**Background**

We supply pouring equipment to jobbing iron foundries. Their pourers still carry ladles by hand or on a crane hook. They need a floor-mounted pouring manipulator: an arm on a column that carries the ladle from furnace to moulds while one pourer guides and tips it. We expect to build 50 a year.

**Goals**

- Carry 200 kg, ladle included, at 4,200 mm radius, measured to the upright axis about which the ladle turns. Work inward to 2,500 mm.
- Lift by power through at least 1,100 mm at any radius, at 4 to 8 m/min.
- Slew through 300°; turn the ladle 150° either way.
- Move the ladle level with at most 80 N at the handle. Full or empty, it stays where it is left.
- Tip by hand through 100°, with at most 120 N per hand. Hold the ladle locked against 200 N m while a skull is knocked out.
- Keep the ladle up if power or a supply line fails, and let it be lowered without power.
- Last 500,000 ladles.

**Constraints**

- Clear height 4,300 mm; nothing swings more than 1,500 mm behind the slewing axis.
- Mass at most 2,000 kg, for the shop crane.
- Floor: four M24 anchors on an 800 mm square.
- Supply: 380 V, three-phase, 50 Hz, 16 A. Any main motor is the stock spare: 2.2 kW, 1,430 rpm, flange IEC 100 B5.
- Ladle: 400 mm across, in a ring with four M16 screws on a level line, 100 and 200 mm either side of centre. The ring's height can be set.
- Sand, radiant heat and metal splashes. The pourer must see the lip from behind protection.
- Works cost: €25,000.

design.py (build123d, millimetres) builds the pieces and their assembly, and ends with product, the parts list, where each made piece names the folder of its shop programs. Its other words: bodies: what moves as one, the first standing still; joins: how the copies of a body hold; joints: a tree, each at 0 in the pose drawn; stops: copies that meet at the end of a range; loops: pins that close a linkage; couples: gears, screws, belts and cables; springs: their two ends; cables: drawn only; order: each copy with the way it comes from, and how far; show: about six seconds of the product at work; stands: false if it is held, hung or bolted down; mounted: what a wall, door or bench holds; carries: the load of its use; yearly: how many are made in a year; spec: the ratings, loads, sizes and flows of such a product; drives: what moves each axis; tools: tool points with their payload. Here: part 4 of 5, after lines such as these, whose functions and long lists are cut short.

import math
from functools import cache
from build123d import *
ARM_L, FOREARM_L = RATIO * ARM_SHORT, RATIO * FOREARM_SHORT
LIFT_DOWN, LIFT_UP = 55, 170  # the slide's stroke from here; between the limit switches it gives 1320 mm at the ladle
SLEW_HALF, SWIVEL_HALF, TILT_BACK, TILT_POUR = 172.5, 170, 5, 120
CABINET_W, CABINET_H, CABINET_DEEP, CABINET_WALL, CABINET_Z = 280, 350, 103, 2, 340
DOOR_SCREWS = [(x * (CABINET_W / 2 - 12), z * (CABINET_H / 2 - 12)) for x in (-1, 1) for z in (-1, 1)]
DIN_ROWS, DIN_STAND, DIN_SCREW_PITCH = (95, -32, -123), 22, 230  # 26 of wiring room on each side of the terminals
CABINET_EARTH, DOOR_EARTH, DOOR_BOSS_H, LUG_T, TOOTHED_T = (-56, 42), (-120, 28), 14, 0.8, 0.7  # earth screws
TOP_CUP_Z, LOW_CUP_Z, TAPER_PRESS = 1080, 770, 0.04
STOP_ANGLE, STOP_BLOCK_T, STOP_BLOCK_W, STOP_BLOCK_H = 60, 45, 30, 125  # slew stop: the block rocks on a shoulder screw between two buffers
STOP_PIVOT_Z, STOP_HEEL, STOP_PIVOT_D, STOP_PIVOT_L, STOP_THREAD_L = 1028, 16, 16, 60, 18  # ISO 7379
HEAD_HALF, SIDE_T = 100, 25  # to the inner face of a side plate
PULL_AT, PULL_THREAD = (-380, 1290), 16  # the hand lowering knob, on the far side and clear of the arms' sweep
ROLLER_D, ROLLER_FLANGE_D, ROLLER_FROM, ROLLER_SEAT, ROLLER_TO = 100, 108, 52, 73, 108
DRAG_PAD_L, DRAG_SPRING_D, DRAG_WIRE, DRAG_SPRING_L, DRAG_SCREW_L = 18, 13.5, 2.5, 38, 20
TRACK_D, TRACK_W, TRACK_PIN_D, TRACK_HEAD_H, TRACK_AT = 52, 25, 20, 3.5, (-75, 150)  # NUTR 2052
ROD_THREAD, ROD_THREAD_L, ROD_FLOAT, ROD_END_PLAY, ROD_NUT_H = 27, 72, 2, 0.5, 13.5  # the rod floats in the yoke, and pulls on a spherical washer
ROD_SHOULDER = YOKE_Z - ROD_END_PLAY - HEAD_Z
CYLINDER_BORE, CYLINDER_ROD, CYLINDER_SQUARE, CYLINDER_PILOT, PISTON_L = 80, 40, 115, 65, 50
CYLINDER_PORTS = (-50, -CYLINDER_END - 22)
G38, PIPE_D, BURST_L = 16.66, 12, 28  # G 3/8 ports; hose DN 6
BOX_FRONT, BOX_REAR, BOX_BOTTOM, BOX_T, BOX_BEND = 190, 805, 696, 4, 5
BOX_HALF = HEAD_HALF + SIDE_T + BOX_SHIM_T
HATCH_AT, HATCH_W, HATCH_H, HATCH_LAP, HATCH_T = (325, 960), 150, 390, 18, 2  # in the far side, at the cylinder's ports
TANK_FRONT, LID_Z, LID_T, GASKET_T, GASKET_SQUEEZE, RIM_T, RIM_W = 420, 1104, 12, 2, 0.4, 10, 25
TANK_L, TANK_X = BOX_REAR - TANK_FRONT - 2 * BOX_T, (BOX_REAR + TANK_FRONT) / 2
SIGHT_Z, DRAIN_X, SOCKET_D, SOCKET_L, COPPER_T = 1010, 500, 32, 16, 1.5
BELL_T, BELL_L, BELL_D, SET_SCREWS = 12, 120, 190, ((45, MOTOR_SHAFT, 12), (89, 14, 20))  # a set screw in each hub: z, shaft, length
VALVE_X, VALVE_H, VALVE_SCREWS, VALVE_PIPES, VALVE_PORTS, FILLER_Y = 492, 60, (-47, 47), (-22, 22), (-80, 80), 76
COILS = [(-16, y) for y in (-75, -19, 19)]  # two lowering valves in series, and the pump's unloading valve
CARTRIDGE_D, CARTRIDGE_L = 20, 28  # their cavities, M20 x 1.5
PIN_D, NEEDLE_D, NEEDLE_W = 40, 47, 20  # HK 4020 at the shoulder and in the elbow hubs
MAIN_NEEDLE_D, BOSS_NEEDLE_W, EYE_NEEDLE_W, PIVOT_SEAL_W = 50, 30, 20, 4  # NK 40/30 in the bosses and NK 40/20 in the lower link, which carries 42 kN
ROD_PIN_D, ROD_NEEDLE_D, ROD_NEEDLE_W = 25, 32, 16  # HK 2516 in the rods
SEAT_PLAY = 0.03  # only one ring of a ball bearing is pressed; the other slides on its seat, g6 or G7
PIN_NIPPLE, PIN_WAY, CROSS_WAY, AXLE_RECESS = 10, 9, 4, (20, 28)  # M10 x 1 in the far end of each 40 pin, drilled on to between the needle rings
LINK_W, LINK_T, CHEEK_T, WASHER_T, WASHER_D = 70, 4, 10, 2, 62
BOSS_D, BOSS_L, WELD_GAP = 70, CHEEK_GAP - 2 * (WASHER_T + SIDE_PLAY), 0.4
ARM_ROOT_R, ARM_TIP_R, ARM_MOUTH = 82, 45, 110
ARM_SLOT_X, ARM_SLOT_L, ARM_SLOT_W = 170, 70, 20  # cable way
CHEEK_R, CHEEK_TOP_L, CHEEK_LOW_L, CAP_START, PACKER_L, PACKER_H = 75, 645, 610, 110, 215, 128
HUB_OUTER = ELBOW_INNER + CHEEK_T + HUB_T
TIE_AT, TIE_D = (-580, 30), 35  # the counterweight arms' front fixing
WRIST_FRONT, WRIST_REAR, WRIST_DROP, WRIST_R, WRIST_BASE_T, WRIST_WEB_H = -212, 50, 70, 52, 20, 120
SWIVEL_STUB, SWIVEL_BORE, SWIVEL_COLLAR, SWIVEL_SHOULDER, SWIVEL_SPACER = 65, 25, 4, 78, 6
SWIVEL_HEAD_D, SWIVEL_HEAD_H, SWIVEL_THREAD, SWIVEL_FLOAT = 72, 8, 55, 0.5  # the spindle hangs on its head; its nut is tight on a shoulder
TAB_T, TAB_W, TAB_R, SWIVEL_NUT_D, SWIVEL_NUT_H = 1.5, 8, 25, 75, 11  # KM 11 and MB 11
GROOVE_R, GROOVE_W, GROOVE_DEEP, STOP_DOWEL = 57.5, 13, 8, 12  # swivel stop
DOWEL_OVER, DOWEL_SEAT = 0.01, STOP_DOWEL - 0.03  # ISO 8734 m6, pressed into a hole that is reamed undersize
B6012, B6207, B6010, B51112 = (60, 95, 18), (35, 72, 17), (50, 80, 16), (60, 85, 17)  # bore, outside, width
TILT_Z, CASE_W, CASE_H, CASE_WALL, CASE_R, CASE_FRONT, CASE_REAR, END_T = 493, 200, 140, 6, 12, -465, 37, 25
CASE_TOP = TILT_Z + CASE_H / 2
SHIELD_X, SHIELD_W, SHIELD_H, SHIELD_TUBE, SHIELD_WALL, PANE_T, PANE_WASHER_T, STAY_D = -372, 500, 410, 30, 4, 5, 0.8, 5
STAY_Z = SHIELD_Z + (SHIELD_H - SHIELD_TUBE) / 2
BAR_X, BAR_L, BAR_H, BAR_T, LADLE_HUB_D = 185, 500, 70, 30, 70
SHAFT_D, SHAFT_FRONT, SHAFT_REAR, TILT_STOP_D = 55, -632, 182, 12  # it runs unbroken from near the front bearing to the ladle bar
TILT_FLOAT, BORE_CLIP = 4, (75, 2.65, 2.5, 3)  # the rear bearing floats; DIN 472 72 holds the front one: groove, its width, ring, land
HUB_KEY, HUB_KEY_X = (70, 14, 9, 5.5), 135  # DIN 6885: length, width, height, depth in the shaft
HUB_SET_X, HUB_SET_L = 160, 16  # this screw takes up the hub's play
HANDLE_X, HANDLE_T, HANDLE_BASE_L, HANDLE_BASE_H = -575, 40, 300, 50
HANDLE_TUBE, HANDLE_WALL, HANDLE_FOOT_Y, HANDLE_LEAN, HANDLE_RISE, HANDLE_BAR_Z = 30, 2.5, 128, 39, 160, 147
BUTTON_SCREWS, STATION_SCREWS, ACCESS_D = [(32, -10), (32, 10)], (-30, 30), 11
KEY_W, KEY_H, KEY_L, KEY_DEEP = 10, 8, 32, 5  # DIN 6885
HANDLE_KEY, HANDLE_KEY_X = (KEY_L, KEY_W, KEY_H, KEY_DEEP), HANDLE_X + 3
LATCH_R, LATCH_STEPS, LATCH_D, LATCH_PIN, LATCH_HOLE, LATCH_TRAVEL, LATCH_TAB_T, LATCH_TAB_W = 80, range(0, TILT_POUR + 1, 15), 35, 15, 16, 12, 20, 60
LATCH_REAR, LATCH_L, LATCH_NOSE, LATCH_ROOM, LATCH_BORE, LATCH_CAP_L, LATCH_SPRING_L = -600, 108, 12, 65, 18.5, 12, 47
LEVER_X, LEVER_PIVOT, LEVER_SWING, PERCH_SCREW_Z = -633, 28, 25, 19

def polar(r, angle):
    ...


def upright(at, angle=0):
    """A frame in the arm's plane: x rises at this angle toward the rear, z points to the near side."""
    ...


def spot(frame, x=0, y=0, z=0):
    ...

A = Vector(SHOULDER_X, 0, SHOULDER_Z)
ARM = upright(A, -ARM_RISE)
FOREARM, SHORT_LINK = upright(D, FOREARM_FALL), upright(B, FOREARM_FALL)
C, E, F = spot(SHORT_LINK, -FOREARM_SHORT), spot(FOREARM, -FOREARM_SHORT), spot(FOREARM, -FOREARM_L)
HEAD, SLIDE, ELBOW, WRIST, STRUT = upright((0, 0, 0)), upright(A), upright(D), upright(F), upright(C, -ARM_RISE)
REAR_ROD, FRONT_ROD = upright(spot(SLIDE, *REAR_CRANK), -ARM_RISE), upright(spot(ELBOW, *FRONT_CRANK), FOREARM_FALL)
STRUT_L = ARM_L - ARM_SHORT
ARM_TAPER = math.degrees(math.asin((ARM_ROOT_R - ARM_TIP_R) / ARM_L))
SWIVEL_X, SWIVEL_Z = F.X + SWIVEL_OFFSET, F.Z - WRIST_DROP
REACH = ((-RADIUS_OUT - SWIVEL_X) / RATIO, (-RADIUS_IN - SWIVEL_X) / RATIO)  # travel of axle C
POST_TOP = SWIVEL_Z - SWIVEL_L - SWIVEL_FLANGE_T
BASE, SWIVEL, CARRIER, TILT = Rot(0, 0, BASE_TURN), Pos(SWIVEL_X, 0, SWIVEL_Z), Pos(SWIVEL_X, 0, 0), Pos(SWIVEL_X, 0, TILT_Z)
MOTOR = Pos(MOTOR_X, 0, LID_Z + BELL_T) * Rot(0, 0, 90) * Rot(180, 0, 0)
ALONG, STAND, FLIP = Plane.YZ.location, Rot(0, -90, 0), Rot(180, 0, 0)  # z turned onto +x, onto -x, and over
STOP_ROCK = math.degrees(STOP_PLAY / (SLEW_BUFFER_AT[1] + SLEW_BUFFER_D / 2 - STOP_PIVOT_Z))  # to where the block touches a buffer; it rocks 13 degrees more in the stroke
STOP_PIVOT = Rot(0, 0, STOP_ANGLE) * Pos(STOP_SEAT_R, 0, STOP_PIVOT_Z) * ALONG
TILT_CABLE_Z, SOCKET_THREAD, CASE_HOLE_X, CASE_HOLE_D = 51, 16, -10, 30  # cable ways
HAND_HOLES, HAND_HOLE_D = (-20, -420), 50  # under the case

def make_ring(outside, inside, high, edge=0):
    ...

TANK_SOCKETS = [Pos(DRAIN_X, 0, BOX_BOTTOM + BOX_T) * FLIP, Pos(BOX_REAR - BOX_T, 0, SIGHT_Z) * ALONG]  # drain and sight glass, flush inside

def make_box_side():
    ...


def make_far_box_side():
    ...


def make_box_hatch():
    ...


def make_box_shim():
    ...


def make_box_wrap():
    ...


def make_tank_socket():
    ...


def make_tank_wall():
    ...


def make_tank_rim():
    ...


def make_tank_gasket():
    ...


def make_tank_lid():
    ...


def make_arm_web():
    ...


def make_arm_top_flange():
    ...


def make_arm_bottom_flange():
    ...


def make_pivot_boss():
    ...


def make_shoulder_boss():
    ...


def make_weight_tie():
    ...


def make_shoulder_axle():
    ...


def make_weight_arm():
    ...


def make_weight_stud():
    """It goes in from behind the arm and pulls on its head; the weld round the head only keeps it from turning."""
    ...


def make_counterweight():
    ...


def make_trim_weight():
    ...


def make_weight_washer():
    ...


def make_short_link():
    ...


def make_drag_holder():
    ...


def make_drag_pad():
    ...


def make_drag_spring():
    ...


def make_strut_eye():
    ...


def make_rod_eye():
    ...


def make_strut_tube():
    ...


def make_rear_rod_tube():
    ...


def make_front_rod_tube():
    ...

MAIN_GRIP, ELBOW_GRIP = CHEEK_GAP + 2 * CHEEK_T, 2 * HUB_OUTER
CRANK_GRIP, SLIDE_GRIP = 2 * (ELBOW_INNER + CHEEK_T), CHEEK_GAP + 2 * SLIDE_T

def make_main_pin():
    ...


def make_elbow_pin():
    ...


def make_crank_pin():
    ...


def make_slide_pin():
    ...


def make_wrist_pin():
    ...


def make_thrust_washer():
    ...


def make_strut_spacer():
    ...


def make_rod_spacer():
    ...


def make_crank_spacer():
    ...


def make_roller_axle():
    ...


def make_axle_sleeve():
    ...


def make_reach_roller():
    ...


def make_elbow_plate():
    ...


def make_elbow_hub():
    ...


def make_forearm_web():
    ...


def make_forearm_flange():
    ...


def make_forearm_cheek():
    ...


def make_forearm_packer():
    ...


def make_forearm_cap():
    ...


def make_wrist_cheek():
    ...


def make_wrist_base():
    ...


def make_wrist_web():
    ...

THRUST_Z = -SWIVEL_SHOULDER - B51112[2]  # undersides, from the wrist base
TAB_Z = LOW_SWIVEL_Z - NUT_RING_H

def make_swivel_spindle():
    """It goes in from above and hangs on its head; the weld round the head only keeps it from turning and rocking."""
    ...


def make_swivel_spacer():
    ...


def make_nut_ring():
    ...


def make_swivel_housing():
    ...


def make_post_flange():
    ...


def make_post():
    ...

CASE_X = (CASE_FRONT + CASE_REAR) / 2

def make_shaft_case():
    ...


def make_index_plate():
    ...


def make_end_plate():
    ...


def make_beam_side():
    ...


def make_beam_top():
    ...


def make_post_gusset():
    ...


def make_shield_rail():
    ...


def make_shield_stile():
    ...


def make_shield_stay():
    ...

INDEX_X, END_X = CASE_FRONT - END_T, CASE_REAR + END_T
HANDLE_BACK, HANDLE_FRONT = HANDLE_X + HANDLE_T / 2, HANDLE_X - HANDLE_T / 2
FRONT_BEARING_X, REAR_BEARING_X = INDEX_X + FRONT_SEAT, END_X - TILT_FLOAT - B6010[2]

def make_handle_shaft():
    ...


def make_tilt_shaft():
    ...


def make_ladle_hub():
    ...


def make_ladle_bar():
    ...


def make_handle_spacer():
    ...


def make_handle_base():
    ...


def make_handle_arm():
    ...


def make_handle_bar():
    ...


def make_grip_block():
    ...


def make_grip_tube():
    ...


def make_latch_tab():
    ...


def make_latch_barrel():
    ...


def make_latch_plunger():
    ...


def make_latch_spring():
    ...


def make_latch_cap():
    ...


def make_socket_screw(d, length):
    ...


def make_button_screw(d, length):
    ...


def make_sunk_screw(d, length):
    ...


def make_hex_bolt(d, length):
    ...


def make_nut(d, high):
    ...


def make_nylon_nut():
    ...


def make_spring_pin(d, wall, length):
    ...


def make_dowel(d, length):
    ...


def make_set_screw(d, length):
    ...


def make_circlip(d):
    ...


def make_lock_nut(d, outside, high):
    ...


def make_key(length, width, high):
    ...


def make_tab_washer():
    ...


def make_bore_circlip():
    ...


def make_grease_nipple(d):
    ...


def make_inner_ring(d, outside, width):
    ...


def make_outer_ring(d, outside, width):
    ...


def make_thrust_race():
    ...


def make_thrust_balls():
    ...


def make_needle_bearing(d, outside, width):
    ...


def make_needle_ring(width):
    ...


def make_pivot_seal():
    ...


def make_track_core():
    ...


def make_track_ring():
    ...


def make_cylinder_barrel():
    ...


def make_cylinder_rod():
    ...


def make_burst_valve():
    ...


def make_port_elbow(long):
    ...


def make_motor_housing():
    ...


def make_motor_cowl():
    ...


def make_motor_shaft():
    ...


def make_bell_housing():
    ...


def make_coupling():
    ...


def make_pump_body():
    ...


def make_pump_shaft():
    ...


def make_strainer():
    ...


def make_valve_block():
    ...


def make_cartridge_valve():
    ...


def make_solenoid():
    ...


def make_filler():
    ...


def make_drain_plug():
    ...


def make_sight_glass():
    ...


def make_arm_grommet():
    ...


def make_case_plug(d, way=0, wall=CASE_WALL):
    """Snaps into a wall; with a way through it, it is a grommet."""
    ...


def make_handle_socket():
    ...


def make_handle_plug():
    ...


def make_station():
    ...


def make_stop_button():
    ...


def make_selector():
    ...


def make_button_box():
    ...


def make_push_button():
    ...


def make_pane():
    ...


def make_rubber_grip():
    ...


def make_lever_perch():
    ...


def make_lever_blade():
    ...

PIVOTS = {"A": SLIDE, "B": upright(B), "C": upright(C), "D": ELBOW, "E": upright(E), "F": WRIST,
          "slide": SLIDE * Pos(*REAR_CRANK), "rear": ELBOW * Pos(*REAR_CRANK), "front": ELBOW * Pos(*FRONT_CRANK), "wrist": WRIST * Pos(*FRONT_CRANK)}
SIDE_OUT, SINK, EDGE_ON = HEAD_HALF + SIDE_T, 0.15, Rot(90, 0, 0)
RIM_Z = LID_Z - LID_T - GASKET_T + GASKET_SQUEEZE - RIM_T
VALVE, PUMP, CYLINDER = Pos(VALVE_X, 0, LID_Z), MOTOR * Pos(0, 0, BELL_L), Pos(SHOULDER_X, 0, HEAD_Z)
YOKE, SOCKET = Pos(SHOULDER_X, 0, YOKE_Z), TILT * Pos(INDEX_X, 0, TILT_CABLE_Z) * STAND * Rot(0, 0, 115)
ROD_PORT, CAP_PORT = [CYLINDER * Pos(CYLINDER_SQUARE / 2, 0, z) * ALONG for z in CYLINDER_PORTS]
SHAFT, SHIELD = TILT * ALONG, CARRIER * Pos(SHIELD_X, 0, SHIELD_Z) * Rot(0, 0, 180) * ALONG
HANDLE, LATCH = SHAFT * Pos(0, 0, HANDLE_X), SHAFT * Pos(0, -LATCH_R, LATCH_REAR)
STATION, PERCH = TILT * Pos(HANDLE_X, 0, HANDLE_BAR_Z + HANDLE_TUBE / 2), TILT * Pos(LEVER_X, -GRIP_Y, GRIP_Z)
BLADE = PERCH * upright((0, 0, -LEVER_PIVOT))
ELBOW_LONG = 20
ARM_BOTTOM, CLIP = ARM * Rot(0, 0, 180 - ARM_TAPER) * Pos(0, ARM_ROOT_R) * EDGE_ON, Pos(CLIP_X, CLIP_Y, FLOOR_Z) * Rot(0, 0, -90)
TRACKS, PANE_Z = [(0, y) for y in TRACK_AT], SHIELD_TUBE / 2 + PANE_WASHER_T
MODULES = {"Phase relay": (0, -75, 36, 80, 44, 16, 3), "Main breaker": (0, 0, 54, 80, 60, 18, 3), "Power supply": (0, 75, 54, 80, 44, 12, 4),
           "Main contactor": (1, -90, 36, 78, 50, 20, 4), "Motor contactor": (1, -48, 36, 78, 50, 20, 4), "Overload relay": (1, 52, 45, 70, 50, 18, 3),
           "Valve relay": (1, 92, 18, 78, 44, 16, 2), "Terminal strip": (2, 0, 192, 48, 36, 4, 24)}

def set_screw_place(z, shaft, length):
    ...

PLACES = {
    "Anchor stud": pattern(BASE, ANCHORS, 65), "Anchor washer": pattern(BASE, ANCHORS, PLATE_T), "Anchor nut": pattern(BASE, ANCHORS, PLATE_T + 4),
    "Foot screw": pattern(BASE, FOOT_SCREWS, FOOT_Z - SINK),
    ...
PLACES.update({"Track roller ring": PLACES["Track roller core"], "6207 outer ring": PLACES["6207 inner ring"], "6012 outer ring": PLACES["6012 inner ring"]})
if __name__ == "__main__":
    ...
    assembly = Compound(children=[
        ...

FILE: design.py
        *[place * make_circlip(TRACK_PIN_D) for place in PLACES["Track circlip"]],  # Track circlip
        *[place * make_track_core() for place in PLACES["Track roller core"]],  # Track roller core
        *[place * make_track_ring() for place in PLACES["Track roller ring"]],  # Track roller ring
        CYLINDER * make_cylinder_barrel(),  # Cylinder barrel-1
        CYLINDER * make_cylinder_rod(),  # Cylinder rod-1
        *[place * make_socket_screw(16, 50) for place in PLACES["Cylinder screw"]],  # Cylinder screw
        ROD_PORT * make_burst_valve(),  # Burst valve-1
        *[place * make_port_elbow(ELBOW_LONG) for place in PLACES["Port elbow"]],  # Port elbow
        HEAD * Pos(0, 0, BOX_HALF) * make_box_side(),  # Box side-1
        HEAD * Pos(0, 0, -BOX_HALF - BOX_T) * make_far_box_side(),  # Far box side-1
        HEAD * Pos(0, 0, -BOX_HALF - BOX_T - HATCH_T) * make_box_hatch(),  # Box hatch-1
        *[place * make_button_screw(5, 8) for place in PLACES["Hatch screw"]],  # Hatch screw
        *[place * make_box_shim() for place in PLACES["Box shim"]],  # Box shim
        Location() * make_box_wrap(),  # Box wrap-1
        Pos(TANK_FRONT + BOX_T, 0, BOX_BOTTOM + BOX_T) * STAND * make_tank_wall(),  # Tank wall-1
        Pos(TANK_X, 0, RIM_Z) * make_tank_rim(),  # Tank rim-1
        Pos(TANK_X, 0, RIM_Z + RIM_T) * make_tank_gasket(),  # Tank gasket-1
        Pos(TANK_X, 0, LID_Z - LID_T) * make_tank_lid(),  # Tank lid-1
        *[place * make_socket_screw(8, 25) for place in PLACES["Lid screw"]],  # Lid screw
        *[place * make_button_screw(10, 25) for place in PLACES["Box screw"]],  # Box screw
        *[place * make_tank_socket() for place in PLACES["Tank socket"]],  # Tank socket
        *[place * make_ring(26, 20.2, COPPER_T) for place in PLACES["Sealing ring"]],  # Sealing ring
        TANK_SOCKETS[0] * Pos(0, 0, SOCKET_L + COPPER_T) * make_drain_plug(),  # Drain plug-1
        TANK_SOCKETS[1] * Pos(0, 0, SOCKET_L + COPPER_T) * make_sight_glass(),  # Sight glass-1
        MOTOR * make_motor_housing(),  # Motor housing-1
        MOTOR * make_motor_cowl(),  # Motor cowl-1
        MOTOR * make_motor_shaft(),  # Motor shaft-1
        *[place * make_socket_screw(12, 40) for place in PLACES["Motor screw"]],  # Motor screw
        MOTOR * make_bell_housing(),  # Bell housing-1
        MOTOR * make_coupling(),  # Coupling-1
        MOTOR * set_screw_place(*SET_SCREWS[0]) * make_set_screw(6, SET_SCREWS[0][2]),  # Coupling set screw-1
        MOTOR * set_screw_place(*SET_SCREWS[1]) * make_set_screw(6, SET_SCREWS[1][2]),  # Pump set screw-1
        PUMP * make_pump_body(),  # Pump body-1
        PUMP * make_pump_shaft(),  # Pump shaft-1
        *[place * make_socket_screw(8, 25) for place in PLACES["Pump screw"]],  # Pump screw
        PUMP * Pos(0, 20, 82) * make_strainer(),  # Strainer-1
        VALVE * make_valve_block(),  # Valve block-1
        *[place * make_socket_screw(8, 70) for place in PLACES["Valve screw"]],  # Valve screw
        *[place * make_cartridge_valve() for place in PLACES["Cartridge valve"]],  # Cartridge valve
        *[place * make_solenoid() for place in PLACES["Valve coil"]],  # Valve coil
        *[place * make_nut(12, 6) for place in PLACES["Coil nut"]],  # Coil nut
        VALVE * Pos(0, FILLER_Y, VALVE_H) * make_filler(),  # Filler breather-1
        *[place * make_arm_web() for place in PLACES["Arm web"]],  # Arm web
        ARM * Rot(0, 0, ARM_TAPER) * Pos(1 - ARM_L, ARM_ROOT_R) * EDGE_ON * make_arm_top_flange(),  # Arm top flange-1
        ARM_BOTTOM * make_arm_bottom_flange(),  # Arm bottom flange-1
        ARM_BOTTOM * Pos(ARM_SLOT_X, 0) * make_arm_grommet(),  # Arm grommet-1
        ARM * Pos(0, 0, -BOSS_L / 2) * make_shoulder_boss(),  # Shoulder boss-1
        *[place * make_pivot_boss() for place in PLACES["Pivot boss"]],  # Pivot boss
        ARM * Pos(*TIE_AT) * make_weight_tie(),  # Weight tie-1
        ARM * make_shoulder_axle(),  # Shoulder axle-1
        *[place * make_weight_arm() for place in PLACES["Weight arm"]],  # Weight arm
        *[place * make_hex_bolt(16, 45) for place in PLACES["Weight arm bolt"]],  # Weight arm bolt
        *[place * make_weight_stud() for place in PLACES["Weight stud"]],  # Weight stud
        *[place * make_counterweight() for place in PLACES["Counterweight"]],  # Counterweight
        *[place * make_trim_weight() for place in PLACES["Trim weight"]],  # Trim weight
        *[place * make_weight_washer() for place in PLACES["Weight washer"]],  # Weight washer
        *[place * make_nylon_nut() for place in PLACES["Weight nut"]],  # Weight nut
        *[place * make_short_link() for place in PLACES["Short link"]],  # Short link
        *[place * make_drag_holder() for place in PLACES["Drag holder"]],  # Drag holder
        *[place * make_drag_pad() for place in PLACES["Drag pad"]],  # Drag pad
        *[place * make_drag_spring() for place in PLACES["Drag spring"]],  # Drag spring
        *[place * make_set_screw(16, DRAG_SCREW_L) for place in PLACES["Drag screw"]],  # Drag screw
        STRUT * Pos(-STRUT_L / 2, 0) * make_strut_tube(),  # Strut tube-1
        *[place * make_strut_eye() for place in PLACES["Strut eye"]],  # Strut eye
        REAR_ROD * Pos(-ARM_L / 2, 0) * make_rear_rod_tube(),  # Rear rod tube-1
        FRONT_ROD * Pos(-FOREARM_L / 2, 0) * make_front_rod_tube(),  # Front rod tube-1
        *[place * make_rod_eye() for place in PLACES["Rod eye"]],  # Rod eye
        *[place * make_main_pin() for place in PLACES["Main pin"]],  # Main pin
        ELBOW * Pos(0, 0, HUB_OUTER) * make_elbow_pin(),  # Elbow pin-1
        *[place * make_crank_pin() for place in PLACES["Crank pin"]],  # Crank pin
        PIVOTS["slide"] * Pos(0, 0, SLIDE_GRIP / 2) * make_slide_pin(),  # Slide pin-1
        PIVOTS["wrist"] * Pos(0, 0, MAIN_GRIP / 2) * make_wrist_pin(),  # Wrist pin-1
        *[place * make_circlip(PIN_D) for place in PLACES["Pin circlip"]],  # Pin circlip
        *[place * make_grease_nipple(PIN_NIPPLE) for place in PLACES["Pin nipple"]],  # Pin nipple
        *[place * make_circlip(ROD_PIN_D) for place in PLACES["Rod circlip"]],  # Rod circlip
        *[place * make_needle_bearing(PIN_D, NEEDLE_D, NEEDLE_W) for place in PLACES["Needle bearing"]],  # Needle bearing
        *[place * make_needle_ring(BOSS_NEEDLE_W) for place in PLACES["Boss bearing"]],  # Boss bearing
        *[place * make_needle_ring(EYE_NEEDLE_W) for place in PLACES["Eye bearing"]],  # Eye bearing
        *[place * make_pivot_seal() for place in PLACES["Pivot seal"]],  # Pivot seal
        *[place * make_needle_bearing(ROD_PIN_D, ROD_NEEDLE_D, ROD_NEEDLE_W) for place in PLACES["Rod bearing"]],  # Rod bearing
        *[place * make_thrust_washer() for place in PLACES["Thrust washer"]],  # Thrust washer
        *[place * make_strut_spacer() for place in PLACES["Strut spacer"]],  # Strut spacer
        *[place * make_rod_spacer() for place in PLACES["Rod spacer"]],  # Rod spacer
        *[place * make_crank_spacer() for place in PLACES["Crank spacer"]],  # Crank spacer
        PIVOTS["C"] * make_roller_axle(),  # Roller axle-1
        *[place * make_axle_sleeve() for place in PLACES["Axle sleeve"]],  # Axle sleeve
        *[place * make_reach_roller() for place in PLACES["Reach roller"]],  # Reach roller
        *[place * make_circlip(B6207[0]) for place in PLACES["Axle circlip"]],  # Axle circlip
        *[place * make_inner_ring(*B6207) for place in PLACES["6207 inner ring"]],  # 6207 inner ring
        *[place * make_outer_ring(*B6207) for place in PLACES["6207 outer ring"]],  # 6207 outer ring
        *[place * make_inner_ring(*B6012) for place in PLACES["6012 inner ring"]],  # 6012 inner ring
        *[place * make_outer_ring(*B6012) for place in PLACES["6012 outer ring"]],  # 6012 outer ring
        SHAFT * Pos(0, 0, REAR_BEARING_X) * make_inner_ring(*B6010),  # 6010 inner ring-1
        SHAFT * Pos(0, 0, REAR_BEARING_X) * make_outer_ring(*B6010),  # 6010 outer ring-1
        SHAFT * Pos(0, 0, FRONT_BEARING_X - BORE_CLIP[2]) * make_bore_circlip(),  # Bore circlip-1
        *[place * make_elbow_plate() for place in PLACES["Elbow plate"]],  # Elbow plate
        *[place * make_elbow_hub() for place in PLACES["Elbow hub"]],  # Elbow hub
        *[place * make_forearm_web() for place in PLACES["Forearm web"]],  # Forearm web
        *[place * make_forearm_flange() for place in PLACES["Forearm flange"]],  # Forearm flange
        *[place * make_forearm_cheek() for place in PLACES["Forearm cheek"]],  # Forearm cheek
        *[place * make_forearm_packer() for place in PLACES["Forearm packer"]],  # Forearm packer
        FOREARM * Pos(10 - CHEEK_TOP_L, CHEEK_R) * EDGE_ON * make_forearm_cap(),  # Forearm cap-1
        *[place * make_wrist_cheek() for place in PLACES["Wrist cheek"]],  # Wrist cheek
        SWIVEL * make_wrist_base(),  # Wrist base-1
        Pos(F.X + WRIST_FRONT + CHEEK_T, 0, SWIVEL_Z + WRIST_BASE_T) * STAND * make_wrist_web(),  # Wrist web-1
        SWIVEL * make_swivel_spindle(),  # Swivel spindle-1
        SWIVEL * Pos(-GROOVE_R, 0, -GROOVE_DEEP) * make_dowel(STOP_DOWEL + DOWEL_OVER, 28),  # Swivel stop-1
        SWIVEL * Pos(0, 0, THRUST_Z) * make_thrust_balls(),  # Thrust bearing balls-1
        SWIVEL * Pos(0, 0, THRUST_Z + 0.7 * B51112[2]) * make_thrust_race(),  # Thrust bearing race-1
        SWIVEL * Pos(0, 0, THRUST_Z - SWIVEL_SPACER) * make_swivel_spacer(),  # Swivel spacer-1
        SWIVEL * Pos(0, 0, TAB_Z) * make_nut_ring(),  # Nut ring-1
        SWIVEL * Pos(0, 0, TAB_Z) * FLIP * make_tab_washer(),  # Tab washer-1
        SWIVEL * Pos(0, 0, TAB_Z - TAB_T) * FLIP * make_lock_nut(SWIVEL_THREAD, SWIVEL_NUT_D, SWIVEL_NUT_H),  # Swivel nut-1
        SWIVEL * make_swivel_housing(),  # Swivel housing-1
        *[place * make_socket_screw(12, 40) for place in PLACES["Swivel screw"]],  # Swivel screw
        CARRIER * Pos(0, 0, POST_TOP) * make_post_flange(),  # Post flange-1
        CARRIER * Pos(0, 0, CASE_TOP) * make_post(),  # Post-1
        TILT * Pos(CASE_X, 0) * make_shaft_case(),  # Shaft case-1
        TILT * Pos(INDEX_X, 0) * Rot(0, 0, 180) * ALONG * make_index_plate(),  # Index plate-1
        SHAFT * Pos(0, 0, END_X) * make_end_plate(),  # End plate-1
        *[place * make_beam_side() for place in PLACES["Beam side"]],  # Beam side
        CARRIER * Pos(0, 0, CASE_TOP) * make_beam_top(),  # Beam top-1
        *[place * make_post_gusset() for place in PLACES["Post gusset"]],  # Post gusset
        *[place * make_shield_rail() for place in PLACES["Shield rail"]],  # Shield rail
        *[place * make_shield_stile() for place in PLACES["Shield stile"]],  # Shield stile
        CARRIER * Pos(0, 0, STAY_Z) * ALONG * make_shield_stay(),  # Shield stay-1
        SHIELD * Pos(0, 0, PANE_Z) * make_pane(),  # Pane-1
        *[place * make_ring(9, 4.3, PANE_WASHER_T) for place in PLACES["Pane washer"]],  # Pane washer
        *[place * make_button_screw(4, 12) for place in PLACES["Pane screw"]],  # Pane screw
        *[place * make_spring_pin(TILT_STOP_D, 2.5, 40) for place in PLACES["Tilt stop"]],  # Tilt stop
        TILT * Pos(CASE_HOLE_X, 0, CASE_H / 2) * make_case_plug(CASE_HOLE_D, 8),  # Case grommet-1
        *[place * make_case_plug(HAND_HOLE_D) for place in PLACES["Hand hole plug"]],  # Hand hole plug
        SOCKET * make_handle_socket(),  # Handle socket-1
        SOCKET * make_handle_plug(),  # Handle plug-1
        SHAFT * make_tilt_shaft(),  # Tilt shaft-1
        SHAFT * make_handle_shaft(),  # Handle shaft-1
        SHAFT * make_ladle_hub(),  # Ladle hub-1
        SHAFT * Pos(B6010[0] / 2 - HUB_KEY[3], 0, HUB_KEY_X) * Rot(0, 90, 0) * make_key(*HUB_KEY[:3]),  # Hub key-1
        SHAFT * Pos(0, 0, BAR_X + BAR_T - SINK) * make_sunk_screw(16, 60),  # Hub screw-1
        SHAFT * Pos(-(B6010[0] - SEAT_PLAY) / 2 - HUB_SET_L, 0, HUB_SET_X) * STAND * make_socket_screw(10, HUB_SET_L),  # Hub set screw-1
        SHAFT * Pos(0, 0, BAR_X) * make_ladle_bar(),  # Ladle bar-1
        SHAFT * Pos(0, 0, HANDLE_BACK) * make_handle_spacer(),  # Handle spacer-1
        SHAFT * Pos(B6207[0] / 2 - KEY_DEEP, 0, HANDLE_KEY_X) * Rot(0, 90, 0) * make_key(*HANDLE_KEY[:3]),  # Key-1
        HANDLE * FLIP * Pos(0, 0, HANDLE_T / 2) * make_ring(44, 25, 4),  # Handle washer-1
        HANDLE * FLIP * Pos(0, 0, HANDLE_T / 2 + 4) * make_nylon_nut(),  # Handle nut-1
        HANDLE * make_handle_base(),  # Handle base-1
        *[place * make_handle_arm() for place in PLACES["Handle arm"]],  # Handle arm
        HANDLE * Pos(0, HANDLE_BAR_Z) * make_handle_bar(),  # Handle bar-1
        *[place * make_grip_block() for place in PLACES["Grip block"]],  # Grip block
        *[place * make_grip_tube() for place in PLACES["Grip tube"]],  # Grip tube

        *[place * make_rubber_grip() for place in PLACES["Rubber grip"]],  # Rubber grip
        HANDLE * Pos(0, 0, HANDLE_T / 2 - LATCH_TAB_T) * make_latch_tab(),  # Latch tab-1
        LATCH * make_latch_barrel(),  # Latch barrel-1
        LATCH * make_latch_plunger(),  # Latch plunger-1
        LATCH * Pos(0, 0, LATCH_CAP_L) * make_latch_spring(),  # Latch spring-1
        LATCH * make_latch_cap(),  # Latch cap-1
        PERCH * make_lever_perch(),  # Lever perch-1
        PERCH * upright((0, -8, PERCH_SCREW_Z)) * make_socket_screw(5, 16),  # Perch screw-1
        BLADE * make_lever_blade(),  # Lever blade-1
        STATION * make_station(),  # Control station-1
        *[place * make_socket_screw(6, 12) for place in PLACES["Station screw"]],  # Station screw
        STATION * Pos(-37, 28, 48) * STAND * make_stop_button(),  # Emergency stop-1
        STATION * Pos(-37, -28, 48) * STAND * make_selector(),  # Selector-1
        *[place * make_button_box() for place in PLACES["Button box"]],  # Button box
        *[place * make_push_button() for place in PLACES["Push button"]],  # Push button
        *[place * make_socket_screw(5, 50) for place in PLACES["Button box screw"]],  # Button box screw
    ])


# ================================================================ pieces
S235, S355, C45, CASE_STEEL, BRONZE = "mild steel S235", "structural steel S355", "steel C45", "case-hardening steel 16MnCr5", "phosphor bronze"
WEAR_STEEL, PHENOLIC = "wear steel 450 HB", "phenolic laminate"
RED, AMBER, ORANGE, BLACK, BLUE = "#a3261f paint", "#f79a1c paint", "#ec7430 paint", "#1c1c1e paint", "#1f4f78 paint"
GREY, DARK = "#b9bcc0 plastic", "#2a2a2c plastic"


def made(material, finish, names):
    return {name: {"folder": name.lower().replace(" ", "_"), "material": material, "finish": finish} for name in names.split(", ")}


def bought(name, material, finish, grams, *threads):
    return {"bought": name, "material": material, "finish": finish, "grams": grams, **({"threads": list(threads)} if threads else {})}


def thread(male, d, pitch, start, end, frame=Location()):
    return {"male": male, "d": d, "pitch": pitch, "from": list(spot(frame, z=start)), "to": list(spot(frame, z=end))}


# Screws and plain nuts go on with thread locker; those that pass into tank or cabinet with thread sealant. Earth lugs lie on bare metal.
STANDARD = {
    "Anchor stud": "ROD M24x65", "Anchor washer": "ISO7089 M24", "Anchor nut": "ISO4032 M24", "Cabinet screw": "ISO4762 M6x8", "Door screw": "ISO7380 M6x12",
    "DIN rail screw": "ISO7380 M5x12", "Collar screw": "ISO4762 M12x45", "Table bolt": "ISO4762 M16x70", "Earth screw": "ISO4762 M6x10", "Rail screw": "ISO10642 M12x45",
    "Rail dowel": "ISO2338 10x40", "Cover screw": "ISO7380 M6x12", "Strap bolt": "ISO4017 M10x30", "Junction screw": "ISO7380 M6x12", "Switch screw": "ISO4762 M6x30",
    "Cylinder screw": "ISO4762 M16x50", "Lid screw": "ISO4762 M8x25", "Box screw": "ISO7380 M10x25", "Motor screw": "ISO4762 M12x40", "Pump screw": "ISO4762 M8x25",
    "Valve screw": "ISO4762 M8x70", "Weight arm bolt": "ISO4017 M16x45", "Weight nut": "ISO7040 M24", "Swivel screw": "ISO4762 M12x40",
    "Pane screw": "ISO7380 M4x12", "Clip screw": "ISO7380 M6x12", "Hatch screw": "ISO7380 M5x8", "Handle washer": "ISO7089 M24",
    "Handle nut": "ISO7040 M24", "Station screw": "ISO4762 M6x12", "Button box screw": "ISO4762 M5x50", "Perch screw": "ISO4762 M5x16", "Coil nut": "ISO4035 M12",
    "Coupling set screw": "ISO4026 M6x12", "Pump set screw": "ISO4026 M6x20", "Drag screw": "ISO4026 M16x20", "Hub set screw": "ISO4762 M10x16"}
RACE = "bearing steel 100Cr6", "ground steel"
CABINET_NAME = "sheet steel enclosure 280 x 350 x 105 with cover"
MOTOR_NAME = "three-phase flange motor IEC 100L B5 with fan, aluminium frame, 380 V, 2.2 kW, 1430 rpm"
CYLINDER_NAME = "tie-rod hydraulic cylinder 80/40 x 225 with head flange, cushioned at both ends, FKM seals, 160 bar"
PUMP_NAME = "gear pump group 1, 3.2 mL/rev, 200 bar"
CONTACTOR_NAME = "contactor 3 poles 9 A AC-3 with a make contact, coil 24 V 2.4 W"
VALVE_NAME = "lift valve block G 3/8 with check valve, 50 bar relief valve, cable-pulled hand lowering valve, throttle and three cavities for solenoid valves"
PULL_NAME = "pull knob with bush M16 x 1.5 for a Bowden cable"
B6207_NAME, B6012_NAME = "ball bearing 6207-2RS C3, 35 x 72 x 17", "ball bearing 6012-2RS C3, 60 x 95 x 18"
B6010_NAME = "ball bearing 6010-2Z C4 with grease for 250 C, 50 x 80 x 16"
TRACK_NAME, LEVER_NAME = "yoke track roller bearing NUTR2052, 20 x 52 x 25", "cable lever for 22 mm handlebar"
STATION_NAME, BUTTON_NAME = "control station 24 V with emergency stop (2 NC) and on-off selector", "push-button box 24 V, hold to run"

PIECES = {
    **made(S235, "#b9977a paint", "Floor plate"),
    **made(S235, RED, "Foot flange, Column, Column ring, Foot rib, Cabinet bracket"),
    **made(S355, AMBER, "Slew housing, Stop block, Stop bracket, Stop lug, Slew spindle, Slew table, Near side plate, Far side plate, Head floor, Front plate, Rear tie, Buffer block, "
           "Slide cheek, Slide yoke, Arm web, Arm top flange, Arm bottom flange, Shoulder boss, Pivot boss, Weight tie, Short link, Drag holder, Strut tube, Strut eye, Rear rod tube, "
           "Front rod tube, Rod eye, Elbow plate, Elbow hub, Forearm web, Forearm flange, Forearm cheek, Forearm packer, Forearm cap, Wrist cheek, Wrist base, Wrist web, "
           "Swivel spindle, Swivel housing"),
    **made(S235, AMBER, "Guide strap, Box side, Far box side, Box hatch, Box shim, Box wrap, Tank socket, Tank wall, Tank rim, Tank lid"),
    **made(S235, BLACK, "Side cover, Far side cover, Counterweight, Trim weight, Weight washer"),
    **made(S355, BLACK, "Weight arm, Weight stud, Ladle hub, Ladle bar"),
    **made(S355, ORANGE, "Post flange, Post, Shaft case, Index plate, End plate, Handle base, Latch tab, Latch barrel"),
    **made(S235, ORANGE, "Beam side, Beam top, Post gusset, Shield rail, Shield stile, Shield stay, Handle arm, Handle bar, Grip block, Grip tube, Handle spacer"),
    **made(CASE_STEEL, AMBER, "Main pin, Elbow pin, Crank pin, Slide pin, Wrist pin"),
    **made(CASE_STEEL, "ground steel", "Shoulder axle, Roller axle, Reach roller, Latch plunger"),
    **made(WEAR_STEEL, "ground steel", "Rail"),
    **made(S235, "ground steel", "Rail shim"),
    **made(C45, "blackened steel", "Tilt shaft, Handle shaft, Axle sleeve, Swivel spacer, Nut ring, Track pin, Latch cap"),
    **made(BRONZE, "bronze", "Guide disc, Thrust washer, Strut spacer, Rod spacer, Crank spacer"),
    **made("rubber NBR", "black rubber", "Tank gasket"),
    **made("spring steel", "spring steel", "Latch spring, Drag spring"),
    **made(PHENOLIC, "#7a4a26 plastic", "Drag pad"),
    **made(S235, RED, "Cabinet rib"),
    **{name: {"bought": size, **({"finish": "zinc steel"} if "screw" in name else {})} for name, size in STANDARD.items()},
    "Foot screw": bought("countersunk socket screw M16 x 45, class 10.9", "steel", "blackened steel", 82, thread(True, 16, 2, -8.8, -45)),
    "Hub screw": bought("countersunk socket screw M16 x 60, class 10.9", "steel", "blackened steel", 105, thread(True, 16, 2, -8.8, -60)),
    "Stop screw": bought("shoulder screw 16 x 60, M12, ISO 7379, 12.9", "steel", "blackened steel", 140, thread(True, 12, 1.75, -4, -STOP_THREAD_L)),
    "Slew nut": bought("self-locking shaft nut M110 x 2, 145 x 19", "steel", "blackened steel", 950, thread(False, 110, 2, 0, 19)),
    "Swivel nut": bought("slotted lock nut KM 11, M55 x 2, 75 x 11", "steel", "blackened steel", 160, thread(False, SWIVEL_THREAD, 2, 0, SWIVEL_NUT_H)),
    "Tab washer": bought("tab washer MB 11 for a lock nut KM 11", "steel", "bright steel", 15),
    "Rod nut": bought("thin nut ISO 8675 M27 x 2", "steel", "zinc steel", 90, thread(False, ROD_THREAD, 2, 0, ROD_NUT_H)),
    "Ball seat": bought("conical seat DIN 6319 D for M30, hardened", "steel", "blackened steel", 80),
    "Ball washer": bought("spherical washer DIN 6319 C for M30, hardened", "steel", "blackened steel", 100),
    "Grease nipple": bought("straight conical lubricating nipple M6 x 1", "steel", "zinc steel", 3.1, thread(True, 6, 1, 0, -5.5)),
    "Pin nipple": bought("straight conical lubricating nipple M10 x 1", "steel", "zinc steel", 7, thread(True, PIN_NIPPLE, 1, 0, -5.5)),
    "Track nipple": bought("drive-in funnel lubricating nipple DIN 3405, barbed shank for a 6 hole", "steel", "zinc steel", 2),
    "Grease retainer": bought("sheet steel grease retainer for the cup of a 32022", "steel", "zinc steel", 65),
    "Bore circlip": {**bought("bore circlip DIN 472 72 x 2.5, groove 75 x 2.65", "spring steel", "blackened spring steel", 20), "flexible": True},
    "Pin circlip": {**bought("shaft circlip DIN 471 40 x 1.75, groove 37.5 x 1.85", "spring steel", "blackened spring steel", 6), "flexible": True},
    "Axle circlip": {**bought("shaft circlip DIN 471 35 x 1.5, groove 33 x 1.6", "spring steel", "blackened spring steel", 4), "flexible": True},
    "Rod circlip": {**bought("shaft circlip DIN 471 25 x 1.2, groove 23.9 x 1.3", "spring steel", "blackened spring steel", 2), "flexible": True},
    "Track circlip": {**bought("shaft circlip DIN 471 20 x 1.2, groove 19 x 1.3", "spring steel", "blackened spring steel", 1.3), "flexible": True},
    "Swivel stop": bought("hardened dowel pin 12 m6 x 28, steel, ISO 8734", "hardened steel, 60 HRC", "ground steel", 24.5),
    "Tilt stop": bought("slotted spring pin ISO 8752 12 x 40, heavy duty, 104.1 kN", "spring steel", "oiled spring steel", 22),
    "Hub key": bought("parallel key DIN6885 A 14 x 9 x 70, steel C45", C45, "bright steel", 66),
    "Pane washer": bought("ptfe washer M4, 4.3 x 9 x 0.8", "ptfe", "white plastic", 0.09),
    "Key": bought("parallel key DIN6885 A 10 x 8 x 32, steel C45", C45, "bright steel", 19),
    "Upper slew cup": bought("taper roller bearing 32026, 130 x 200 x 45", *RACE, 1650), "Upper slew cone": bought("taper roller bearing 32026, 130 x 200 x 45", *RACE, 3300),
    "Lower slew cup": bought("taper roller bearing 32022, 110 x 170 x 38", *RACE, 1020), "Lower slew cone": bought("taper roller bearing 32022, 110 x 170 x 38", *RACE, 2030),
    "Slew seal": bought("rotary shaft seal 170 x 200 x 15, type A, FKM", "rubber FKM", "black rubber", 210),
    "6207 inner ring": bought(B6207_NAME, *RACE, 90), "6207 outer ring": bought(B6207_NAME, *RACE, 200),
    "6012 inner ring": bought(B6012_NAME, *RACE, 140), "6012 outer ring": bought(B6012_NAME, *RACE, 280),
    "6010 inner ring": bought(B6010_NAME, *RACE, 85), "6010 outer ring": bought(B6010_NAME, *RACE, 175),
    "Thrust bearing balls": bought("caged thrust bearing 51112, 60 x 85 x 17", *RACE, 170), "Thrust bearing race": bought("caged thrust bearing 51112, 60 x 85 x 17", *RACE, 100),
    "Needle bearing": bought("drawn cup needle bearing HK4020-2RS, 40 x 47 x 20", "case-hardened sheet steel", "bright steel", 51),
    "Boss bearing": bought("needle roller bearing NK40/30, 40 x 50 x 30", *RACE, 125), "Eye bearing": bought("needle roller bearing NK40/20, 40 x 50 x 20", *RACE, 83),
    "Pivot seal": bought("sealing ring G 40 x 50 x 4 for needle bearings, NBR", "rubber NBR", "black rubber", 4),
    "Rod bearing": bought("drawn cup needle bearing HK2516-2RS, 25 x 32 x 16", "case-hardened sheet steel", "bright steel", 27),
    "Track roller core": bought(TRACK_NAME, *RACE, 130), "Track roller ring": bought(TRACK_NAME, *RACE, 190),
    "Buffer": bought("polyurethane buffer 40 x 40 with M8 x 18 stud, 35 J at 15 mm", "TPU", "black rubber", 80, thread(True, 8, 1.25, 0, -18)),
    "Slew buffer": bought("polyurethane buffer 50 x 40 with M10 x 18 stud, 55 J at 15 mm", "TPU", "black rubber", 130, thread(True, 10, 1.5, 0, -18)),
    "Cylinder barrel": bought(CYLINDER_NAME, "steel", "dark grey paint", 17500, *[thread(False, G38, 1.337, 0, -14, Pos(CYLINDER_SQUARE / 2, 0, z) * ALONG) for z in CYLINDER_PORTS]),
    "Cylinder rod": bought(CYLINDER_NAME, "steel, hard chromed", "chrome", 5700, thread(True, ROD_THREAD, 2, 0, ROD_THREAD_L, Pos(0, 0, ROD_SHOULDER))),
    "Burst valve": bought("hose burst valve G 3/8 in a male-female body, 10 L/min", "steel", "zinc steel", 70, thread(True, G38, 1.337, 0, -12), thread(False, G38, 1.337, BURST_L, BURST_L - 14)),
    "Port elbow": bought("elbow fitting G 3/8 to 12 L, settable, with the nut of its hose", "steel", "zinc steel", 130, thread(True, G38, 1.337, 0, -12)),
    "Motor housing": bought(MOTOR_NAME, "aluminium", BLUE, 17500), "Motor cowl": bought(MOTOR_NAME, "steel", BLUE, 900), "Motor shaft": bought(MOTOR_NAME, "steel", "bright steel", 6600),
    "Bell housing": bought("bell housing 250 for a group 1 pump", "aluminium", "aluminium", 1900, *[thread(False, 8, 1.25, BELL_L, BELL_L - 12, Pos(x, 0)) for x in (-48, 48)]),
    "Coupling": bought("claw coupling size 24, keyed bores 28 and 14", "aluminium", "aluminium", 400, *[thread(False, 6, 1, shaft / 2, 27.5, upright((0, 0, z))) for z, shaft, length in SET_SCREWS]),
    "Pump body": bought(PUMP_NAME, "aluminium", "aluminium", 1250, thread(False, 21, 1.814, 82, 68, Pos(0, 20))), "Pump shaft": bought(PUMP_NAME, "steel", "bright steel", 150),
    "Strainer": bought("suction strainer G 1/2, 125 micron", "steel", "zinc steel", 200, thread(True, 21, 1.814, 0, -13)),
    "Valve block": bought(VALVE_NAME, "aluminium", "aluminium", 3000, thread(False, 21, 1.814, VALVE_H, VALVE_H - 14, Pos(0, FILLER_Y)),
                          *[thread(False, CARTRIDGE_D, 1.5, VALVE_H, VALVE_H - 15, Pos(x, y)) for x, y in COILS]),
    "Cartridge valve": bought("seated 2/2 cartridge valve M20 x 1.5, 250 bar; shut without power for lowering, open for unloading", "steel", "zinc steel", 130,
                              thread(True, 12, 1.75, 57, 66), thread(True, CARTRIDGE_D, 1.5, 0, -12)),
    "Lowering bush": bought(PULL_NAME, "steel", "zinc steel", 55, thread(True, PULL_THREAD, 1.5, 0, -SIDE_T)), "Lowering knob": bought(PULL_NAME, "PA6", "#c0281e plastic", 28),
    "Valve coil": bought("valve coil 24 V 18 W with plug and surge suppressor", "copper", DARK, 250),
    "Filler breather": bought("filler breather G 1/2", "PA6", DARK, 50, thread(True, 21, 1.814, 0, -12)),
    "Drain plug": bought("screw plug DIN908 M20x1.5, steel, hexagon socket 10", "steel", "zinc steel", 42, thread(True, 20, 1.5, 0, -14)),
    "Sealing ring": bought("flat sealing ring DIN 7603 20 x 26 x 1.5, copper, for M20", "copper, annealed", "copper", 2.8),
    "Sight glass": bought("oil sight glass M20 x 1.5", "aluminium", "aluminium", 14, thread(True, 20, 1.5, 0, -9)),
    "Cabinet": bought(CABINET_NAME, "steel", RED, 3700, *[thread(False, 6, 1, CABINET_DEEP, CABINET_DEEP - 12, Pos(*at)) for at in DOOR_SCREWS],
                      *[thread(False, 5, 0.8, DIN_STAND, DIN_STAND - 14, Pos(s * DIN_SCREW_PITCH / 2, y)) for y in DIN_ROWS for s in (-1, 1)]),
    "Cabinet door": bought(CABINET_NAME, "steel", RED, 1500, thread(False, 6, 1, -DOOR_BOSS_H, -2, Pos(*DOOR_EARTH))), "Breaker flap": bought("clear flap window for 3 modules, self-adhesive frame", "PC", "clear", 20),
    "Door gasket": bought("self-adhesive foam gasket, closed-cell EPDM, 3 thick", "foam", "black rubber", 8),
    "Grommet": bought("sealing grommet for four cables, 35 hole", "rubber EPDM", "black rubber", 8),
    "Column bush": bought("split rubber cable bush for four cables, 35 hole", "rubber EPDM", "black rubber", 22),
    "Arm grommet": bought("oblong rubber grommet for a 70 x 20 slot, 6 mm panel", "rubber EPDM", "black rubber", 5),
    "Case grommet": bought("grommet for a 30 hole, 6 mm panel, 8 mm cable", "silicone", "black rubber", 5),
    "Hand hole plug": bought("blanking grommet for a 50 hole, 6 mm panel", "silicone", "black rubber", 11),
    "Cover plug": bought("blanking grommet for a 25 hole, 3 mm panel", "rubber EPDM", "black rubber", 3),
    "Handle socket": bought("circular panel connector M12, 8 poles, M16 x 1.5 thread, IP67", "brass", "nickel", 20, thread(True, SOCKET_THREAD, 1.5, 0, -10), thread(True, 12, 1, 4, 14)),
    "Handle plug": bought("angled cable plug M12, 8 poles, keyed, IP67", "brass", "nickel", 35, thread(False, 12, 1, 5, 14)),
    "Cable clip": bought("P-clip 10 mm, band 15 wide, rubber-lined steel, M6", "steel", "zinc steel", 11),
    "Earth lug": bought("earth cable lug for an M6 screw, 2.5 mm2", "copper, tinned", "tin", 1.2),
    "Earth washer": bought("toothed lock washer DIN 6797 A 6.4", "spring steel", "zinc steel", 0.3),
    "DIN rail": bought("mounting rail EN 60715 35 x 7.5, 254 long", "steel", "zinc steel", 90),
    "Phase relay": bought("phase sequence and failure relay 380 V", "PA6", GREY, 130),
    "Main breaker": bought("circuit breaker and isolator, 3 poles, D10, 400 V", "PA6", "#d8dadc plastic", 360),
    "Power supply": bought("rail power supply 380 V to 24 V 2.5 A with fuse", "PA6", GREY, 330),
    "Main contactor": bought(CONTACTOR_NAME, "PA6", GREY, 320), "Motor contactor": bought(CONTACTOR_NAME, "PA6", GREY, 320),
    "Overload relay": bought("thermal overload relay 4 to 6 A", "PA6", GREY, 170), "Valve relay": bought("relay 2 changeover 8 A, coil 24 V, with socket", "PA6", GREY, 80),
    "Terminal strip": bought("24 rail terminals 4 mm2 with earth terminals", "PA6", GREY, 300),
    "Mains gland": bought("cable gland M25 x 1.5 with strain relief", "brass", "nickel", 70, thread(True, 25, 1.5, 0, -10)),
    "Mains plug": bought("CEE plug 16 A 400 V, 3P+N+E", "PA6", "#c0281e plastic", 160),
    "Junction box": bought("junction box 100 x 100 x 50 with terminals and five cable glands, IP65", "aluminium", "grey paint", 450),
    "Limit switch": bought("inductive limit switch 24 V, NC, 8 mm range", "PBT-GF30", DARK, 70),
    "Control station": bought(STATION_NAME, "aluminium", "#b9bcc0 paint", 650, *[thread(False, 6, 1, 0, 12, Pos(0, y)) for y in STATION_SCREWS]),
    "Emergency stop": bought(STATION_NAME, "PA6", "#c0281e plastic", 30), "Selector": bought(STATION_NAME, "PA6", DARK, 20),
    "Button box": bought(BUTTON_NAME, "aluminium", "#b9bcc0 paint", 170, *[thread(False, 5, 0.8, 0, -12, upright((x, 0, z))) for x, z in BUTTON_SCREWS]),
    "Push button": bought(BUTTON_NAME, "PA6", DARK, 10),
    "Pane": bought("toughened borosilicate glass 492 x 406 x 5, drilled", "glass", "clear", 2230),
    "Rubber grip": bought("handlebar grip for 22 mm tube, 121 long", "rubber", "#ec7430 plastic", 35),
    "Lever perch": bought(LEVER_NAME, "aluminium", BLACK, 60, thread(False, 5, 0.8, -1, -8, upright((0, 0, PERCH_SCREW_Z)))), "Lever blade": bought(LEVER_NAME, "aluminium", "aluminium", 35),
}
PIECES["Swivel screw"]["finish"] = "blackened steel"
PIECES["Latch barrel"]["threads"] = [thread(False, 20, 1.5, 0, LATCH_CAP_L + 2)]
PIECES["Latch cap"]["threads"] = [thread(True, 20, 1.5, 3.15, LATCH_CAP_L)]


def copies(names):
    """'Rail, Buffer 1 3' gives every rail, and the first and third buffer."""
    found = []
    for entry in names.split(", "):
        words = entry.split()
        numbers = [int(word) for word in words[1:] if word.isdigit()]
        name = " ".join(words[:len(words) - len(numbers)])
        found += [entry] if entry[0] == "@" else [f"{name}-{n}" for n in numbers or range(1, len(PLACES.get(name, "1")) + 1)]
    return found


def span(name, first, last):
    return " ".join([name, *map(str, range(first, last + 1))])


def both(name, n):
    """The near and the far copy at the nth pivot."""
    return span(name, 2 * n - 1, 2 * n)


# ================================================================ bodies and joins
ROD_SPACERS = [("Rod spacer", 1), ("Crank spacer", 1), ("Crank spacer", 2), ("Rod spacer", 2)]  # at each rod eye
BODIES = {
    "head": "Upper slew cone, Lower slew cone, Slew spindle, Grease retainer, Slew nut, Slew table, Table bolt, Stop lug, Near side plate, Far side plate, Head floor, Front plate, "
            "Rear tie, Buffer block, Buffer, Rail, Rail shim, Rail screw, Rail dowel, Side cover, Far side cover, Cover plug, Cover screw, Guide strap, Strap bolt, Junction box, Junction screw, Limit switch, Switch screw, "
            "Cable clip, Clip screw, Earth lug 3, Earth washer 3, Earth screw 3, Tank socket, Sealing ring, Burst valve, Far box side, Box hatch, Hatch screw, Box shim, "
            "Cylinder barrel, Cylinder screw, Port elbow, Box side, Box wrap, Tank wall, Tank rim, Tank gasket, Tank lid, Lid screw, Box screw, Drain plug, Sight glass, "
            "Motor housing, Motor cowl, Motor screw, Bell housing, Pump body, Pump screw, Strainer, Valve block, Valve screw, Cartridge valve, Valve coil, Coil nut, Filler breather, "
            "Lowering bush, Lowering knob",
    "stop block": "Stop block",
    "rotor": "Motor shaft, Coupling, Coupling set screw, Pump set screw, Pump shaft",
    "slide": "Slide cheek, Slide yoke, Ball seat, Ball washer, Rod nut, Guide disc, Track pin, Track nipple, Track circlip, Track roller core, Cylinder rod, Needle bearing 1 2, Slide pin, Rod circlip 1",
    **{f"track roller {n}": f"Track roller ring {n}" for n in range(1, 5)},
    "upper arm": "Arm web, Arm top flange, Arm bottom flange, Arm grommet, Shoulder boss, Pivot boss 1 2, Weight tie, Shoulder axle, Weight arm, Weight arm bolt, Weight stud, Counterweight, "
                 "Trim weight, Weight washer, Weight nut, Boss bearing 1 2 3 4, Pivot seal 1 2 3 4, Thrust washer 1 2 3 4 5 6",
    "short links": "Short link, Main pin 1, Pin circlip 1, Roller axle, Axle sleeve, Axle circlip, 6207 inner ring 1 2 3 4, Pin nipple 1 5, Drag holder, Drag pad, Drag spring, Drag screw",
    "near roller": "Reach roller 1, 6207 outer ring 1 2", "far roller": "Reach roller 2, 6207 outer ring 3 4",
    "lower link": "Strut tube, Strut eye, Eye bearing, Pivot seal 7 8 9 10, Strut spacer",
    "forearm": "Forearm web, Forearm flange, Forearm cheek, Forearm packer, Forearm cap, Pivot boss 3, Boss bearing 5 6, Pivot seal 5 6, Thrust washer 7 8, Main pin 2, Elbow pin, "
               "Pin circlip 2 4, Pin nipple 2 4",
    "elbow plates": "Elbow plate, Elbow hub, Needle bearing 3 4, Thrust washer 9 10, Crank pin, Rod circlip 2 3",
    "rear rod": "Rear rod tube, Rod eye 1 2, Rod bearing 1 2 3 4, Rod spacer 1 2, Crank spacer 1 2",
    "front rod": "Front rod tube, Rod eye 3 4, Rod bearing 5 6 7 8, Rod spacer 3 4, Crank spacer 3 4",
    "wrist": "Wrist cheek, Wrist base, Wrist web, Swivel spindle, Swivel stop, Main pin 3, Pin circlip 3, Wrist pin, Rod circlip 4, 6012 inner ring, "
             "Thrust bearing balls, Swivel spacer, Nut ring, Tab washer, Swivel nut, Pin nipple 3",
    "carrier": "Swivel housing, 6012 outer ring, Thrust bearing race, Swivel screw, Post flange, Post, Shaft case, Index plate, End plate, Beam side, Beam top, Post gusset, "
               "Shield rail, Shield stile, Shield stay, Pane, Pane washer, Pane screw, Tilt stop, 6207 outer ring 5, Bore circlip, 6010 outer ring, Grease nipple 3, "
               "Case grommet, Hand hole plug, Handle socket, Handle plug",
    "tilt shaft": "Tilt shaft, Handle shaft, Ladle hub, Hub key, Hub screw, Hub set screw, Ladle bar, 6010 inner ring, 6207 inner ring 5, Handle spacer, Key, Handle washer, Handle nut, Handle base, Handle arm, "
                  "Handle bar, Grip block, Grip tube, Rubber grip, Latch tab, Latch barrel, Latch cap, Latch spring, Lever perch, Perch screw, Control station, Station screw, Emergency stop, "
                  "Selector, Button box, Push button, Button box screw",
    "lever": "Lever blade", "plunger": "Latch plunger",
}


def joined(kind, pairs):
    """Each copy on the right to the one copy on the left."""
    return [[other, *copies(base), kind] for base, others in pairs.items() for other in copies(others)]


# MAG welds, tacked in a jig; bores that must line up are finished after welding. The stop brackets are welded only below the upper bearing's seat.
# The upper arm's bosses and tie are fillet-welded to both faces of each web, leg 4 or up to the boss's end, before the flanges close the box.
WELDS = {
    "Foot flange": "Column, Foot rib, Cabinet rib", "Column": "Column ring, Foot rib, Cabinet rib, Cabinet bracket",
    "Slew housing": "Stop bracket", "Slew table": "Slew spindle, Stop lug",
    "Head floor": "Near side plate, Far side plate, Front plate, Rear tie",
    "Near side plate": "Front plate, Rear tie, Buffer block 1 2", "Far side plate": "Front plate, Rear tie, Buffer block 3 4",
    "Slide yoke": "Slide cheek", "Box wrap": "Box side, Far box side, Tank wall, Tank rim, Tank socket",
    "Tank wall": "Box side, Far box side, Tank rim", "Tank rim": "Box side, Far box side",
    **{f"Arm web {n}": "Arm top flange, Arm bottom flange, Shoulder boss, Pivot boss 1 2, Weight tie" for n in (1, 2)},
    **{f"Weight arm {n}": f"Weight stud {n}" for n in (1, 2)},
    **{f"Short link {n}": f"Drag holder {n}" for n in (1, 2)},
    "Strut tube": "Strut eye", "Rear rod tube": "Rod eye 1 2", "Front rod tube": "Rod eye 3 4",
    **{f"Forearm web {n}": f"Forearm flange, Pivot boss 3, Forearm packer {n}" for n in (1, 2)},
    **{f"Forearm cheek {n}": f"Forearm packer {n}, Forearm cap" for n in (1, 2)},
    "Wrist base": "Wrist cheek, Wrist web, Swivel spindle", "Wrist web": "Wrist cheek",
    "Shaft case": "Post, Index plate, End plate, Beam side, Post gusset", "Post": "Post flange, Beam side, Beam top, Post gusset, Shield stay", "Beam top": "Beam side, Shield rail 1",
    "Shield rail 1": "Shield stile", "Shield rail 2": "Shield stile, Shield stay", "Ladle hub": "Ladle bar", "Tilt shaft": "Handle shaft",
    "Handle base": "Handle arm, Latch tab", "Handle bar": "Handle arm", "Latch tab": "Latch barrel",
    **{f"Grip block {n}": f"Handle arm {n}, Grip tube {n}" for n in (1, 2)},
}
PRESSES = {
    "Slew housing": "Upper slew cup, Lower slew cup, Slew seal", "Slew spindle": "Upper slew cone, Lower slew cone",
    "Near side plate": span("Rail dowel", 1, 8), "Far side plate": span("Rail dowel", 9, 16),
    **{f"Slide cheek {n}": f"Needle bearing {n}, Guide disc {n}" for n in (1, 2)},
    **{f"Elbow hub {n}": f"Needle bearing {n + 2}, Thrust washer {n + 8}, Elbow plate {n}" for n in (1, 2)},
    **{f"Track pin {n}": f"Track nipple {n}" for n in (1, 2, 3, 4)},
    "Shoulder boss": "Thrust washer 1 2",
    **{f"Pivot boss {n}": f"{both('Boss bearing', n)}, {both('Pivot seal', n)}, {both('Thrust washer', n + 1)}" for n in (1, 2, 3)},
    **{f"Strut eye {n}": f"{both('Eye bearing', n)}, {both('Pivot seal', n + 3)}, {both('Strut spacer', n)}" for n in (1, 2)},
    **{f"Rod eye {n}": f"{both('Rod bearing', n)}, {both(*spacers)}" for n, spacers in enumerate(ROD_SPACERS, 1)},
    "Reach roller 1": "6207 outer ring 1 2", "Reach roller 2": "6207 outer ring 3 4",
    "Short link 1": "Main pin 1", "Forearm cheek 1": "Main pin 2", "Wrist cheek 1": "Main pin 3, Wrist pin", "Slide pin": "Slide cheek 1", "Crank pin 1": "Elbow plate 1", "Crank pin 2": "Elbow plate 1",
    "Handle shaft": "6207 inner ring 5", "Tilt shaft": "6010 inner ring", "Index plate": "Tilt stop",
    "Wrist base": "Swivel stop", "Swivel housing": "6012 outer ring", "Column": "Column bush",
    "Grip tube 1": "Rubber grip 1", "Grip tube 2": "Rubber grip 2",
}
SNAPS = {
    "Cabinet": "Grommet", "Far side cover": "Cover plug", "Arm bottom flange": "Arm grommet", "Shaft case": "Case grommet, Hand hole plug", "Index plate": "Bore circlip",
    **{f"Main pin {n}": f"Pin circlip {n}" for n in (1, 2, 3)}, "Elbow pin": "Pin circlip 4", "Roller axle": "Axle circlip",
    **{f"Track pin {n}": f"Track circlip {n}" for n in (1, 2, 3, 4)},
    "Slide pin": "Rod circlip 1", "Crank pin 1": "Rod circlip 2", "Crank pin 2": "Rod circlip 3", "Wrist pin": "Rod circlip 4",
    **{f"DIN rail {row + 1}": ", ".join(name for name in MODULES if MODULES[name][0] == row) for row in range(3)},
}

# ================================================================ joints
UP, DOWN, NEAR, FAR, FRONT, REAR = [0, 0, 1], [0, 0, -1], [0, -1, 0], [0, 1, 0], [-1, 0, 0], [1, 0, 0]


def hinge(name, on, moves, frame, axis=FAR, **words):
    return {"name": name, "type": "hinge", "on": on, "moves": moves, "at": list(frame.position), "axis": axis, **words}


JOINTS = [
    hinge("slew", "pedestal", "head", Pos(0, 0, TOP_CUP_Z), UP, range=[-SLEW_HALF, SLEW_HALF], holds_by="hand"),
    hinge("slew stop", "pedestal", "stop block", STOP_PIVOT * Pos(0, 0, STOP_PIVOT_L / 2), [*polar(1, STOP_ANGLE), 0], range=[-STOP_ROCK, STOP_ROCK], holds_by="load"),
    {"name": "lift", "type": "slide", "on": "head", "moves": "slide", "at": list(A), "axis": DOWN, "range": [-LIFT_DOWN, LIFT_UP]},
    {"name": "reach", "type": "turn-slide", "on": "head", "moves": "short links", "at": list(C), "axis": REAR, "about": FAR, "range": {"slide": list(REACH)},
     "holds_by": ["Drag pad-1", "Reach roller-1"]},  # the counterweights cancel the links' weight, and the drag holds what the sag leaves
    hinge("shoulder", "slide", "upper arm", SLIDE), hinge("elbow", "upper arm", "forearm", ELBOW), hinge("lower link", "short links", "lower link", PIVOTS["C"]),
    hinge("elbow plates", "forearm", "elbow plates", ELBOW), hinge("rear rod", "slide", "rear rod", PIVOTS["slide"]),
    hinge("front rod", "elbow plates", "front rod", PIVOTS["front"]), hinge("wrist", "forearm", "wrist", WRIST),
    hinge("swivel", "wrist", "carrier", SWIVEL, UP, range=[-SWIVEL_HALF, SWIVEL_HALF], holds_by="hand"),
    hinge("tilt", "carrier", "tilt shaft", TILT, REAR, range=[-TILT_BACK, TILT_POUR], after={"lever": LEVER_SWING}, holds_by=["Latch plunger-1", "Index plate-1"]),
    hinge("lever", "tilt shaft", "lever", BLADE, range=[0, LEVER_SWING]),
    {"name": "latch", "type": "slide", "on": "tilt shaft", "moves": "plunger", "at": list(LATCH.position), "axis": FRONT, "range": [0, LATCH_TRAVEL]},
    hinge("pump", "head", "rotor", MOTOR, UP),
    hinge("near roller", "short links", "near roller", PIVOTS["C"] * Pos(0, 0, ROLLER_SEAT)), hinge("far roller", "short links", "far roller", PIVOTS["C"] * Pos(0, 0, -ROLLER_SEAT)),
    *[hinge(f"track roller {n}", "slide", f"track roller {n}", place) for n, place in enumerate(PLACES["Track roller ring"], 1)],
]
LOOPS = [{"between": bodies, "at": list(PIVOTS[p].position), "axis": FAR}
         for p, bodies in {"B": ["upper arm", "short links"], "E": ["forearm", "lower link"], "rear": ["rear rod", "elbow plates"], "wrist": ["front rod", "wrist"]}.items()]


def leg(body, frame, *points):
    return [(body, spot(frame, *point)) for point in points]
